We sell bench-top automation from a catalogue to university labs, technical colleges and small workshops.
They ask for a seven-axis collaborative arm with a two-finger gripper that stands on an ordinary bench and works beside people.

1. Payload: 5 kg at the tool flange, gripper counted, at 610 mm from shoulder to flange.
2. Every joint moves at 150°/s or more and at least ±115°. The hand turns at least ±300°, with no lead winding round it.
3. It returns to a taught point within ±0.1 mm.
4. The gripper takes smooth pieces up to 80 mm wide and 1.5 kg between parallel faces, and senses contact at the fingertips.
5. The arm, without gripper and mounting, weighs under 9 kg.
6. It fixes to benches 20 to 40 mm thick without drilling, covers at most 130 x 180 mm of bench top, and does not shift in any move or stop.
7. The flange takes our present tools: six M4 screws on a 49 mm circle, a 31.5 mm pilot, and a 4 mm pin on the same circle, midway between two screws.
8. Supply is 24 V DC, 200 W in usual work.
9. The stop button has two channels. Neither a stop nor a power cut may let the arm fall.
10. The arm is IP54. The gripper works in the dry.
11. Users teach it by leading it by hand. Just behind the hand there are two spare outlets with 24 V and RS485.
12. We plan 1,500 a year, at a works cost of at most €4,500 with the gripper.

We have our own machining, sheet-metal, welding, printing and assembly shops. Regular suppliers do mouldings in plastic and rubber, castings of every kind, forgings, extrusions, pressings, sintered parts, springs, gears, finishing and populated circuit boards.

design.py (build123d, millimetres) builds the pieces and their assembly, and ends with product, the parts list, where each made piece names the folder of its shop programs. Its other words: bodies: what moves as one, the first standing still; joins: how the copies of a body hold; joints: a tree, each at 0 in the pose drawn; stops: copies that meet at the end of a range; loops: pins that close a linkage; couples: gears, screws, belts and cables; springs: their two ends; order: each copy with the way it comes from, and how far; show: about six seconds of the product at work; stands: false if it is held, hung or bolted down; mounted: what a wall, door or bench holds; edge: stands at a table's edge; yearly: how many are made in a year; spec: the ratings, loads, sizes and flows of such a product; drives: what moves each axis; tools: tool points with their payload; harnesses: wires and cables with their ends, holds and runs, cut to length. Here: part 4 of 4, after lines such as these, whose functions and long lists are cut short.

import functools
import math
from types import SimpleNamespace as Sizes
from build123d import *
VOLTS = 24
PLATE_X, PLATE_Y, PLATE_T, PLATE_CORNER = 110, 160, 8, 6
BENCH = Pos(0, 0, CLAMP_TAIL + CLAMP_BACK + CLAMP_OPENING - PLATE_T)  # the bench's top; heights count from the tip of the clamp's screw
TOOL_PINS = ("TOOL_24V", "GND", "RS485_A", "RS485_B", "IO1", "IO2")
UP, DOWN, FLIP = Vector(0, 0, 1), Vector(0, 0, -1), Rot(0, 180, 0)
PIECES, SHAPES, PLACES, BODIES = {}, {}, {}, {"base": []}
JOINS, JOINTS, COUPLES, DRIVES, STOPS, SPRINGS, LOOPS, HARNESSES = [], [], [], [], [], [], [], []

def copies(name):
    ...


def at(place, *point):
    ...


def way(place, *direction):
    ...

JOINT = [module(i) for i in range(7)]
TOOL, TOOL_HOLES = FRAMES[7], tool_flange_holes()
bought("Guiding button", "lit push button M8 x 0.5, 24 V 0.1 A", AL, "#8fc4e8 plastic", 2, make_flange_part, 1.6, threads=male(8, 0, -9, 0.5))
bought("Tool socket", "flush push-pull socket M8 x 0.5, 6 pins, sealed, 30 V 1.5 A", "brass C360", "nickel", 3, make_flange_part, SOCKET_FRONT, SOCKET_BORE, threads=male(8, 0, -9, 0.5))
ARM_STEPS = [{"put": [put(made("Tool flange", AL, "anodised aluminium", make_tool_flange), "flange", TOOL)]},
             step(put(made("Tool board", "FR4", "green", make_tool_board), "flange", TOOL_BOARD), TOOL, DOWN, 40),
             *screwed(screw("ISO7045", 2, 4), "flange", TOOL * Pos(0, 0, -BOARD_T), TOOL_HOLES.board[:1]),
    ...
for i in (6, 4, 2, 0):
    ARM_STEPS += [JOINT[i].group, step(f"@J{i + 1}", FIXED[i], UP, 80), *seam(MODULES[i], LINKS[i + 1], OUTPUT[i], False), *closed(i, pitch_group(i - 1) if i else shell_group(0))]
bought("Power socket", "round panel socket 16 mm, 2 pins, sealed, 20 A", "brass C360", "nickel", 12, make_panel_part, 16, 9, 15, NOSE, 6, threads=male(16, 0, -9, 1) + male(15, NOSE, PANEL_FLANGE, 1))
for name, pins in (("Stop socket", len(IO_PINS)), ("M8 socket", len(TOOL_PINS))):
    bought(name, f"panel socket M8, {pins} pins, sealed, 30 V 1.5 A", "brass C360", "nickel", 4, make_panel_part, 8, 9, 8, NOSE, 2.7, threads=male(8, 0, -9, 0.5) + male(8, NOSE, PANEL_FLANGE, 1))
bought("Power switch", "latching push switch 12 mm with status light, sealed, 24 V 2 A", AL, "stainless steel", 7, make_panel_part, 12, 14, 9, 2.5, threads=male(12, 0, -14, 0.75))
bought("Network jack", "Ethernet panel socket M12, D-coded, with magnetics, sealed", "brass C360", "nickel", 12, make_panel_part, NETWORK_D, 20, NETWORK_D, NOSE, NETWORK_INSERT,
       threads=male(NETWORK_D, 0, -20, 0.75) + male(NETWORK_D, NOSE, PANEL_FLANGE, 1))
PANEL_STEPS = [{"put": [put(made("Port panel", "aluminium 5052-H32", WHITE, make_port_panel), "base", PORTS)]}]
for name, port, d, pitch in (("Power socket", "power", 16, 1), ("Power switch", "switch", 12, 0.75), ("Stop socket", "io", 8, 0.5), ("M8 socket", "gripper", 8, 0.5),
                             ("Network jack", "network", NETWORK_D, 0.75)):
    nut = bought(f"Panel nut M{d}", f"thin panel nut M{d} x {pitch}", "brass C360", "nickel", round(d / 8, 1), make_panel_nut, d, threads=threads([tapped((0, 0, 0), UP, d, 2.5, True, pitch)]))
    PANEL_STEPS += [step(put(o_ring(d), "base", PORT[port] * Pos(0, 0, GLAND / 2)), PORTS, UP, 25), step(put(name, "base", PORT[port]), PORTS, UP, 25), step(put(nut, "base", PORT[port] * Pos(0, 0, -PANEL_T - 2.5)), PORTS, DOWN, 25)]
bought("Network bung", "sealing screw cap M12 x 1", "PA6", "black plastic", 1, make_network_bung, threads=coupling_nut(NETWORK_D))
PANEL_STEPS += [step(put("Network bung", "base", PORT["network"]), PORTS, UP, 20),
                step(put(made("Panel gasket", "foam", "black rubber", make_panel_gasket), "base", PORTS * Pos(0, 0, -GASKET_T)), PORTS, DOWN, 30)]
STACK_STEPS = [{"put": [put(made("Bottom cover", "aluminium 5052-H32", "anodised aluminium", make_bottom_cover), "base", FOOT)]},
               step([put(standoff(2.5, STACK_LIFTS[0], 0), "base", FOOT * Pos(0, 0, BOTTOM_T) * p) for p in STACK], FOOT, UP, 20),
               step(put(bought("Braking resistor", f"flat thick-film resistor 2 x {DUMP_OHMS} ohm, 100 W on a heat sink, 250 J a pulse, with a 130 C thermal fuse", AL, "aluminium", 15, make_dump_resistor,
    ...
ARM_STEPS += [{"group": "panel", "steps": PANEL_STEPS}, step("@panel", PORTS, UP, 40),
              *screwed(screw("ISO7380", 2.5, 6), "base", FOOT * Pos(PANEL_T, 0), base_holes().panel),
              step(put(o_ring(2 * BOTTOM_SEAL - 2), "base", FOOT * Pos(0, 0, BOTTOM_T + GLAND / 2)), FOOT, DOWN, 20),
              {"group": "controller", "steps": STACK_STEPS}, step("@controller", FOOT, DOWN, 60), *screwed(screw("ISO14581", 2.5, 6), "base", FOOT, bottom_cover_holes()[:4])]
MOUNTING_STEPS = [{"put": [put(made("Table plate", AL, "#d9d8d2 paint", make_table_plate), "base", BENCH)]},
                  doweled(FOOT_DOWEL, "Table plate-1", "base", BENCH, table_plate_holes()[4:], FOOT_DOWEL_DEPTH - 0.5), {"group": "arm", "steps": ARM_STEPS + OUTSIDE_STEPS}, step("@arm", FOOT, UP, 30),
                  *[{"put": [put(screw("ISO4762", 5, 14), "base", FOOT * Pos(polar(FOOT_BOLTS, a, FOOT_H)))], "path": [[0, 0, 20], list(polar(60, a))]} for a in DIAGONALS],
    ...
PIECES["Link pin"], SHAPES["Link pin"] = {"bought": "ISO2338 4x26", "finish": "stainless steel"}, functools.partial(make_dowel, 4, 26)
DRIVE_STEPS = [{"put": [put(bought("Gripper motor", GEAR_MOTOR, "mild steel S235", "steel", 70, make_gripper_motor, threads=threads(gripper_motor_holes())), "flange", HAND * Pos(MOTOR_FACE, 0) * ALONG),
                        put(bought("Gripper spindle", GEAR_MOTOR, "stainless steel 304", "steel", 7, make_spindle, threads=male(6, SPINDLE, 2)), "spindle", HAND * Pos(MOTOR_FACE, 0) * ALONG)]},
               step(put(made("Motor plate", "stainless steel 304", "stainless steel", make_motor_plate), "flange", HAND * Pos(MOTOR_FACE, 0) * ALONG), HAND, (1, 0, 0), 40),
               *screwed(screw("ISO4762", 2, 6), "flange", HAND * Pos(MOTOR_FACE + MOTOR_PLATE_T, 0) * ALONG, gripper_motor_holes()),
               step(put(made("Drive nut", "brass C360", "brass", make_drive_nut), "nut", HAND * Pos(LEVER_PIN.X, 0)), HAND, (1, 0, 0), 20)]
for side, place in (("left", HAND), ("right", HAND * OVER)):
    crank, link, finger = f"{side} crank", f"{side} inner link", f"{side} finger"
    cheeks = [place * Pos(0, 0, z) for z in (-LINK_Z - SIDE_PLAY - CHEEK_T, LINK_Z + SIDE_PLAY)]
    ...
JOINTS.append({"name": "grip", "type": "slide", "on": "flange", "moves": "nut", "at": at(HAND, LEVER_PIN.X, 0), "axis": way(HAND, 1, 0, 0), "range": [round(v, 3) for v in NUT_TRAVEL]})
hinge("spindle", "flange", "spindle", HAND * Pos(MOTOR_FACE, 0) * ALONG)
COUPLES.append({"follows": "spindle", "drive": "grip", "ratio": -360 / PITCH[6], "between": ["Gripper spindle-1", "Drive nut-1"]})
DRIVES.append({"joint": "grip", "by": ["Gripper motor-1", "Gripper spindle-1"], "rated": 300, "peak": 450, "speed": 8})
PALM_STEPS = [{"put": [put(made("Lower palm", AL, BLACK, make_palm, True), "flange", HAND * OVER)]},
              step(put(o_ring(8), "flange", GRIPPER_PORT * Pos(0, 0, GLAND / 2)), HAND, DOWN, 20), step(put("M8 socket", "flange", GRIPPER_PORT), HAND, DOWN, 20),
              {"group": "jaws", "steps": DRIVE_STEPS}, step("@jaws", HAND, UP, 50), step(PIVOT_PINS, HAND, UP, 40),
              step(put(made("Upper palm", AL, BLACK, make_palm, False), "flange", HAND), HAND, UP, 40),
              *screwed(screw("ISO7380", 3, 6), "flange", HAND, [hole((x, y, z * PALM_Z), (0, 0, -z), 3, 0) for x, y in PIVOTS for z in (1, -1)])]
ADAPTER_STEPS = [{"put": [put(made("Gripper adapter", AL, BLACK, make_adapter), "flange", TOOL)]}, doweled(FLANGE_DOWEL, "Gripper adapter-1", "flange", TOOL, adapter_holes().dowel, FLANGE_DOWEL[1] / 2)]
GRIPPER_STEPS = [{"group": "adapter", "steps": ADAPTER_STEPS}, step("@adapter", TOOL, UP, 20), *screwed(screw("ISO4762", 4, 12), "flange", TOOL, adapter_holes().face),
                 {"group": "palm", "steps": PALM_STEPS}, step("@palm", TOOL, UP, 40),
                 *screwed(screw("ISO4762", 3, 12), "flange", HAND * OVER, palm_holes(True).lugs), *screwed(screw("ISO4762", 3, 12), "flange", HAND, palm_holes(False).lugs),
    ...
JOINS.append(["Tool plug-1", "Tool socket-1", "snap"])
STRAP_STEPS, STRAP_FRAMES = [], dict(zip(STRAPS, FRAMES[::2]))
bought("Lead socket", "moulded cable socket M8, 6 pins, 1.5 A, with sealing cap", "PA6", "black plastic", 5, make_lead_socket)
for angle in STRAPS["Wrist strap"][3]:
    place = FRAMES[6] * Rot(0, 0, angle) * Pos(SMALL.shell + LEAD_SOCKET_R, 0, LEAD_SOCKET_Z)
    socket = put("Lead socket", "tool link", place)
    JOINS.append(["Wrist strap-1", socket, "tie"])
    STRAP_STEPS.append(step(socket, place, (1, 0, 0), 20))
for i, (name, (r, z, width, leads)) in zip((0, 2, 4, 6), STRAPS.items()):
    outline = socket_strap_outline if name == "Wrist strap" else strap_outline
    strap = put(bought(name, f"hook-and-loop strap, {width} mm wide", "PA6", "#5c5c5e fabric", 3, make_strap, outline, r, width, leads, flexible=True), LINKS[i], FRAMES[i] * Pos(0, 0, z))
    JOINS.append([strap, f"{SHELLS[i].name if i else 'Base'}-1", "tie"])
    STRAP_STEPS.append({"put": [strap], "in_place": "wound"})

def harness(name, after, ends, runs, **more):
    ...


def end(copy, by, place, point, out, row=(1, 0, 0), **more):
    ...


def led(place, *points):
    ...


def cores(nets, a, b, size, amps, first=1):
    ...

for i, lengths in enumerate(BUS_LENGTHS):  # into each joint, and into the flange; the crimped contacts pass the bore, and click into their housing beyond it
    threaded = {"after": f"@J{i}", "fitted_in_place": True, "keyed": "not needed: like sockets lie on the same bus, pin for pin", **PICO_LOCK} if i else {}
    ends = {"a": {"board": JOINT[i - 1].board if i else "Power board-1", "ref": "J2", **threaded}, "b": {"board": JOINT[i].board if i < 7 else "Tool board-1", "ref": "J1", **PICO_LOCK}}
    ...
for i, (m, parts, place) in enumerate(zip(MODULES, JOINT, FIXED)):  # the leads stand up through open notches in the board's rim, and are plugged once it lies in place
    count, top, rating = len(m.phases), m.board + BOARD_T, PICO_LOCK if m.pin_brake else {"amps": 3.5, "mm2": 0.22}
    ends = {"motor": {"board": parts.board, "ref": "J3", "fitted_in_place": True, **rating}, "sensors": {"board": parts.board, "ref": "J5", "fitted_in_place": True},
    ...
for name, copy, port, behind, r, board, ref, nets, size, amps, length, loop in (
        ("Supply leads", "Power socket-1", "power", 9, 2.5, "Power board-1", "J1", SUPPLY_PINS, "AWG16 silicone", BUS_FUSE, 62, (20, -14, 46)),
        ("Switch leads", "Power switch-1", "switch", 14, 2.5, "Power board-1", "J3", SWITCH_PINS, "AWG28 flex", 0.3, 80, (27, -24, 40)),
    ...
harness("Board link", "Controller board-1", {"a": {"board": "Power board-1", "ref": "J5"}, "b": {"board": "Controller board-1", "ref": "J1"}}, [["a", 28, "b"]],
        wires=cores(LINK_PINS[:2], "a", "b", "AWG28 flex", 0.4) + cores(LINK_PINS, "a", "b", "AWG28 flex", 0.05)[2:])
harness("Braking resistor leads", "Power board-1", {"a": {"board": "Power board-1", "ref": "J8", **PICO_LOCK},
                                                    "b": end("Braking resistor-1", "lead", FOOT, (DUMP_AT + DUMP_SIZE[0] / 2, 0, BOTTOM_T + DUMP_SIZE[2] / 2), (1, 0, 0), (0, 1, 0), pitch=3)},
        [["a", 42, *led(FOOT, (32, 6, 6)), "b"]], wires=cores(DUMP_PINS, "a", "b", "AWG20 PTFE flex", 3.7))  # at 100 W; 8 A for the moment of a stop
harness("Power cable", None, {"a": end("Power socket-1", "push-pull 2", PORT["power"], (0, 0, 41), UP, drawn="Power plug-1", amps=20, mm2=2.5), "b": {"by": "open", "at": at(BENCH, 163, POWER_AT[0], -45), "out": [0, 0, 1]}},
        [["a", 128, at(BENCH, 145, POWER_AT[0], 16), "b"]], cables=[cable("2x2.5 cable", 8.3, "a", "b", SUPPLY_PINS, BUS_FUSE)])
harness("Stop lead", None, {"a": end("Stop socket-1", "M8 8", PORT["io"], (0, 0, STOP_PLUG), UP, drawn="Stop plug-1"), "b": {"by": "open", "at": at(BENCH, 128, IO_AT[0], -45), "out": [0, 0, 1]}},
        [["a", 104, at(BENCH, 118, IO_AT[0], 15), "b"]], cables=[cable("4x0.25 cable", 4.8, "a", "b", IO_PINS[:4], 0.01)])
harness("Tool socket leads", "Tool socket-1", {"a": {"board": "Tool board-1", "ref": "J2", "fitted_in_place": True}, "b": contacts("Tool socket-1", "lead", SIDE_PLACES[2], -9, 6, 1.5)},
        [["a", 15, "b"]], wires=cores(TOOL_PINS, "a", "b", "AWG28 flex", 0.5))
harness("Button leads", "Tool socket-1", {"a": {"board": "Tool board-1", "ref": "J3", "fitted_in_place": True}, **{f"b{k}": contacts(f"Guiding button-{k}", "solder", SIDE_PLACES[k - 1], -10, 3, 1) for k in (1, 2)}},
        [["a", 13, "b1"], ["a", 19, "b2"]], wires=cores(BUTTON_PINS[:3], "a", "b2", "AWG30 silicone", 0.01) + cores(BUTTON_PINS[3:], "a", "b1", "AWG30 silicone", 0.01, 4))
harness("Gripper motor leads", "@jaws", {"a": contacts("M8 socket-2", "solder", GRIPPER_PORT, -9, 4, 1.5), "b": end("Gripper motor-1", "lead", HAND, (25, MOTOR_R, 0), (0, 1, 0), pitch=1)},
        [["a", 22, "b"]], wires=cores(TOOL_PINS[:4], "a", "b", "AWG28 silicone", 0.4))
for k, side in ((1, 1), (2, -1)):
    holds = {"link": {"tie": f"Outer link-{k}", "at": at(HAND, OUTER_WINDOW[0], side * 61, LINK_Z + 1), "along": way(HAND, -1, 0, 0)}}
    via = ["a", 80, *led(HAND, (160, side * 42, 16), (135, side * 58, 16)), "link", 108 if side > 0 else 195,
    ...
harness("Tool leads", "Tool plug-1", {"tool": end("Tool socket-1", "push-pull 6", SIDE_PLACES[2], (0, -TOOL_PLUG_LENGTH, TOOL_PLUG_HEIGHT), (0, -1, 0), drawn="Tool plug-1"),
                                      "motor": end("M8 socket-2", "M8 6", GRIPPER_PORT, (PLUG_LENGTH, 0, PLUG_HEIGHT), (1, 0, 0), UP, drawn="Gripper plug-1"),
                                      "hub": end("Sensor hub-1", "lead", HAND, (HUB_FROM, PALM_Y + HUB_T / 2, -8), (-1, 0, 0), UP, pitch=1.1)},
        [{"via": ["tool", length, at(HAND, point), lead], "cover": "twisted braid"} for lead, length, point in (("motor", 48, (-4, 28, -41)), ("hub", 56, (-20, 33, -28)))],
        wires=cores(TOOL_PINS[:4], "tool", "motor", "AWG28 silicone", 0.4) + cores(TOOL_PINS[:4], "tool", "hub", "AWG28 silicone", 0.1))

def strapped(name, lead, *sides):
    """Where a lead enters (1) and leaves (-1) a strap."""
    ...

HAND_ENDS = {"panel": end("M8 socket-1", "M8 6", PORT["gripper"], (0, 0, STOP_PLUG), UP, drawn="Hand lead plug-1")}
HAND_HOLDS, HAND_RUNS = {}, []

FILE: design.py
for k, (lead, lengths, *loops) in enumerate((
        ("first", (330, 1160), [[-75, 228, 100], [-46, 175, 80], [-12, 145, 108], [-20, 165, 160], [-38, 200, 200]], [[-30, 200, 285], [-2, 202, 296], [22, 192, 280], [2, 174, 286]],
         [[-4, 110, 243], [-7, 79, 182], [25, 42, 140]], [[56, 34, 70], [90, 40, 25], [100, 45, -45], [100, 45, -200], [125, 32, -240], [150, 20, -200], [148, 16, -20], [134, 12, 26], [110, 11, 43]]),
        ("second", (320, 1120), [[-80, 215, 108], [-55, 175, 85], [-40, 145, 118], [-45, 170, 170], [-48, 202, 204]], [[-66, 200, 285], [-62, 183, 300], [-34, 170, 282]],
         [[-11, 112, 239], [-42, 103, 178], [-30, 73, 140], [12, 50, 132]], [[52, 44, 70], [95, 56, 56], [133, 60, 9], [140, 80, -180], [150, 54, -220], [158, 28, -180], [156, 22, -20], [140, 18, 26], [112, 13, 44]]))):
    grip, (wrist, elbow, shoulder, slack) = f"{lead} strap", [led(BENCH, *loop) for loop in loops]
    HAND_HOLDS[grip] = {"by": "Forearm strap-1", "at": strapped("Forearm strap", k, 0)[0], "along": way(STRAP_FRAMES["Forearm strap"], DOWN)}
    HAND_ENDS[lead] = end(f"Lead socket-{k + 1}", "mould", PLACES["Lead socket"][k], (0, 0, 0), DOWN)
    via = [lead, lengths[0], *wrist, grip, lengths[1], *elbow, *strapped("Upper arm strap", k, 1, -1), *shoulder, *strapped("Base strap", k, 1, -1), *slack, "panel"]
    HAND_RUNS.append({"via": via, "cover": "twisted braid"})
harness("Hand leads", None, HAND_ENDS, HAND_RUNS, holds=HAND_HOLDS, wires=[wire for lead in ("first", "second") for wire in cores(TOOL_PINS[:4], lead, "panel", "AWG28 silicone", 0.4)])

if __name__ == "__main__":
    assembly = Compound(children=[
        *copies("Large motor housing"),  # Large motor housing
        *copies("Large stator"),  # Large stator
        *copies("Glide ring 19"),  # Glide ring 19
        *copies("O-ring 20x1"),  # O-ring 20x1
        *copies("Large motor shaft"),  # Large motor shaft
        *copies("Large rotor"),  # Large rotor
        *copies("Key"),  # Key
        *copies("Arm rotor spacer"),  # Arm rotor spacer
        *copies("Bearing 6704 inner ring"),  # Bearing 6704 inner ring
        *copies("Bearing 6704 outer ring"),  # Bearing 6704 outer ring
        *copies("Bearing 6701 inner ring"),  # Bearing 6701 inner ring
        *copies("Bearing 6701 outer ring"),  # Bearing 6701 outer ring
        *copies("Wave washer 27"),  # Wave washer 27
        *copies("Large shield"),  # Large shield
        *copies("Large rear housing"),  # Large rear housing
        *copies("Brake hub"),  # Brake hub
        *copies("Clutch lining"),  # Clutch lining
        *copies("Claw disc"),  # Claw disc
        *copies("Large disc spring"),  # Large disc spring
        *copies("Clutch clip"),  # Clutch clip
        *copies("Brake pin"),  # Brake pin
        *copies("Solenoid plunger"),  # Solenoid plunger
        *copies("Brake spring"),  # Brake spring
        *copies("Brake bracket"),  # Brake bracket
        *copies("Brake solenoid"),  # Brake solenoid
        *copies("Countersunk screw M2x6"),  # Countersunk screw M2x6
        *copies("Large flexspline"),  # Large flexspline
        *copies("Large crossed roller ring"),  # Large crossed roller ring
        *copies("Large rigid ring"),  # Large rigid ring
        *copies("Large wave generator"),  # Large wave generator
        *copies("O-ring 53x1"),  # O-ring 53x1
        *copies("O-ring 55x1"),  # O-ring 55x1
        *copies("Large output shaft"),  # Large output shaft
        *copies("Arm motor encoder ring"),  # Arm motor encoder ring
        *copies("Arm output encoder ring"),  # Arm output encoder ring
        *copies("Arm drive board"),  # Arm drive board
        *copies("Standoff M2x8"),  # Standoff M2x8
        *copies("Arm board cover"),  # Arm board cover
        *copies("Dowel pin 2.5x6"),  # Dowel pin 2.5x6
        *copies("Pan screw M2x5"),  # Pan screw M2x5
        *copies("Cap screw M3x10"),  # Cap screw M3x10
        *copies("Dowel pin 4x12"),  # Dowel pin 4x12
        *copies("Cap screw M3x6"),  # Cap screw M3x6
        *copies("Pan screw M2x4"),  # Pan screw M2x4
        *copies("Medium motor housing"),  # Medium motor housing
        *copies("Medium stator"),  # Medium stator
        *copies("Medium motor shaft"),  # Medium motor shaft
        *copies("Medium rotor"),  # Medium rotor
        *copies("Medium shield"),  # Medium shield
        *copies("Medium rear housing"),  # Medium rear housing
        *copies("Medium disc spring"),  # Medium disc spring
        *copies("Medium flexspline"),  # Medium flexspline
        *copies("Medium crossed roller ring"),  # Medium crossed roller ring
        *copies("Medium rigid ring"),  # Medium rigid ring
        *copies("Medium wave generator"),  # Medium wave generator
        *copies("O-ring 43x1"),  # O-ring 43x1
        *copies("O-ring 45x1"),  # O-ring 45x1
        *copies("Medium output shaft"),  # Medium output shaft
        *copies("Cap screw M2.5x8"),  # Cap screw M2.5x8
        *copies("Elbow drive board"),  # Elbow drive board
        *copies("Small motor housing"),  # Small motor housing
        *copies("Small stator"),  # Small stator
        *copies("Glide ring 16"),  # Glide ring 16
        *copies("O-ring 17x1"),  # O-ring 17x1
        *copies("Small motor shaft"),  # Small motor shaft
        *copies("Small rotor"),  # Small rotor
        *copies("Wrist rotor spacer"),  # Wrist rotor spacer
        *copies("Bearing 6703 inner ring"),  # Bearing 6703 inner ring
        *copies("Bearing 6703 outer ring"),  # Bearing 6703 outer ring
        *copies("Bearing 6700 inner ring"),  # Bearing 6700 inner ring
        *copies("Bearing 6700 outer ring"),  # Bearing 6700 outer ring
        *copies("Wave washer 23"),  # Wave washer 23
        *copies("Small shield"),  # Small shield
        *copies("Small rear housing"),  # Small rear housing
        *copies("Wrist brake body"),  # Wrist brake body
        *copies("Wrist brake disc"),  # Wrist brake disc
        *copies("Cap screw M2x16"),  # Cap screw M2x16
        *copies("Small flexspline"),  # Small flexspline
        *copies("Small crossed roller ring"),  # Small crossed roller ring
        *copies("Small rigid ring"),  # Small rigid ring
        *copies("Small wave generator"),  # Small wave generator
        *copies("O-ring 35x1"),  # O-ring 35x1
        *copies("O-ring 37x1"),  # O-ring 37x1
        *copies("Small output shaft"),  # Small output shaft
        *copies("Wrist motor encoder ring"),  # Wrist motor encoder ring
        *copies("Wrist output encoder ring"),  # Wrist output encoder ring
        *copies("Wrist drive board"),  # Wrist drive board
        *copies("Standoff M2x6"),  # Standoff M2x6
        *copies("Wrist board cover"),  # Wrist board cover
        *copies("Cap screw M2x8"),  # Cap screw M2x8
        *copies("Dowel pin 3x12"),  # Dowel pin 3x12
        *copies("Cap screw M2.5x6"),  # Cap screw M2.5x6
        *copies("Tool flange"),  # Tool flange
        *copies("Tool board"),  # Tool board
        *copies("Cable clip"),  # Cable clip
        *copies("Guiding button"),  # Guiding button
        *copies("Tool socket"),  # Tool socket
        *copies("Small seam ring"),  # Small seam ring
        *copies("Countersunk screw M2.5x8"),  # Countersunk screw M2.5x8
        *copies("Wrist cap"),  # Wrist cap
        *copies("O-ring 47x1"),  # O-ring 47x1
        *copies("Cable bush 8x2.5"),  # Cable bush 8x2.5
        *copies("Wrist housing"),  # Wrist housing
        *copies("Dowel pin 4x6"),  # Dowel pin 4x6
        *copies("Small lip seal"),  # Small lip seal
        *copies("Tool link"),  # Tool link
        *copies("Elbow cap"),  # Elbow cap
        *copies("O-ring 56x1"),  # O-ring 56x1
        *copies("Cable bush 9x2.5"),  # Cable bush 9x2.5
        *copies("Elbow housing"),  # Elbow housing
        *copies("Medium lip seal"),  # Medium lip seal

        *copies("Medium seam ring"),  # Medium seam ring
        *copies("Countersunk screw M3x8"),  # Countersunk screw M3x8
        *copies("Forearm"),  # Forearm
        *copies("Cap screw M3x8"),  # Cap screw M3x8
        *copies("Countersunk screw M3x10"),  # Countersunk screw M3x10
        *copies("Shoulder cap"),  # Shoulder cap
        *copies("O-ring 66x1"),  # O-ring 66x1
        *copies("Cable bush 9x4"),  # Cable bush 9x4
        *copies("Shoulder housing"),  # Shoulder housing
        *copies("Large lip seal"),  # Large lip seal
        *copies("Large seam ring"),  # Large seam ring
        *copies("Upper arm"),  # Upper arm
        *copies("Base"),  # Base
        *copies("Port panel"),  # Port panel
        *copies("O-ring 16x1"),  # O-ring 16x1
        *copies("Power socket"),  # Power socket
        *copies("Panel nut M16"),  # Panel nut M16
        *copies("O-ring 12x1"),  # O-ring 12x1
        *copies("Power switch"),  # Power switch
        *copies("Panel nut M12"),  # Panel nut M12
        *copies("O-ring 8x1"),  # O-ring 8x1
        *copies("Stop socket"),  # Stop socket
        *copies("Panel nut M8"),  # Panel nut M8
        *copies("M8 socket"),  # M8 socket
        *copies("Network jack"),  # Network jack
        *copies("Network bung"),  # Network bung
        *copies("Panel gasket"),  # Panel gasket
        *copies("Bottom cover"),  # Bottom cover
        *copies("Standoff M2.5x8"),  # Standoff M2.5x8
        *copies("Braking resistor"),  # Braking resistor
        *copies("Countersunk screw M2.5x6"),  # Countersunk screw M2.5x6
        *copies("Power board"),  # Power board
        *copies("Standoff M2.5x22"),  # Standoff M2.5x22
        *copies("Controller board"),  # Controller board
        *copies("Button screw M2.5x6"),  # Button screw M2.5x6
        *copies("O-ring 75x1"),  # O-ring 75x1
        *copies("Table plate"),  # Table plate
        *copies("Dowel pin 4x10"),  # Dowel pin 4x10
        *copies("Cap screw M5x14"),  # Cap screw M5x14
        *copies("Power plug"),  # Power plug
        *copies("Stop plug"),  # Stop plug
        *copies("Hand lead plug"),  # Hand lead plug
        *copies("Bench clamp"),  # Bench clamp
        *copies("Packing plate"),  # Packing plate
        *copies("Gripper motor"),  # Gripper motor
        *copies("Gripper spindle"),  # Gripper spindle
        *copies("Motor plate"),  # Motor plate
        *copies("Cap screw M2x6"),  # Cap screw M2x6
        *copies("Drive nut"),  # Drive nut
        *copies("Crank"),  # Crank
        *copies("Finger plate"),  # Finger plate
        *copies("Outer link"),  # Outer link
        *copies("Inner link"),  # Inner link
        *copies("Fingertip"),  # Fingertip
        *copies("Touch pad"),  # Touch pad
        *copies("Link pin"),  # Link pin
        *copies("Pivot pin"),  # Pivot pin
        *copies("Button screw M2.5x12"),  # Button screw M2.5x12
        *copies("Lower palm"),  # Lower palm
        *copies("Upper palm"),  # Upper palm
        *copies("Button screw M3x6"),  # Button screw M3x6
        *copies("Gripper adapter"),  # Gripper adapter
        *copies("Cap screw M4x12"),  # Cap screw M4x12
        *copies("Cap screw M3x12"),  # Cap screw M3x12
        *copies("Sensor hub"),  # Sensor hub
        *copies("Button screw M2.5x8"),  # Button screw M2.5x8
        *copies("Gripper plug"),  # Gripper plug
        *copies("Tool plug"),  # Tool plug
        *copies("Lead socket"),  # Lead socket
        *copies("Base strap"),  # Base strap
        *copies("Upper arm strap"),  # Upper arm strap
        *copies("Forearm strap"),  # Forearm strap
        *copies("Wrist strap"),  # Wrist strap
    ])

product = {
    "name": "Seven-axis collaborative arm with two-finger gripper",
    "yearly": 1500,
    "pieces": PIECES, "bodies": BODIES, "joins": JOINS, "joints": JOINTS, "stops": STOPS, "loops": LOOPS, "couples": COUPLES, "springs": SPRINGS, "drives": DRIVES,
    "harnesses": HARNESSES,
    "tools": [{"on": "Tool flange-1", "at": at(TOOL), "payload_kg": 5}],  # rated at the flange; in use the gripper counts toward it
    "order": MOUNTING_STEPS + GRIPPER_STEPS + STRAP_STEPS,
    "show": [{"move": {"grip": 2.4}, "seconds": 0.5},
             {"move": {"grip": -5}, "seconds": 1},
             {"move": {"J2": 35, "J4": 15, "J5": 10, "J6": -20}, "seconds": 1.2},
             {"move": {"J1": 70, "J3": 30, "J4": 30, "J5": 70, "J6": -60}, "seconds": 1.6},
             {"move": {"J7": 100}, "seconds": 0.8},
             {"move": {"J1": 0, "J2": 0, "J3": 0, "J4": 0, "J5": 0, "J6": 0, "J7": 0}, "seconds": 1.8},
             {"move": {"grip": 0}, "seconds": 0.7}],
    "stands": False, "mounted": ["Table plate-1", "Bench clamp-1", "Bench clamp-2", "Packing plate-1", "Packing plate-2"], "edge": [1, 0, PLATE_X / 2],
    "spec": {"grams": 7800 + 720 + 380 + 2 * (490 + 27), "volts": VOLTS, "watts": 200, "ip": 54,
             "mates": [["Tool flange-1", "PCD 49"]]},
}
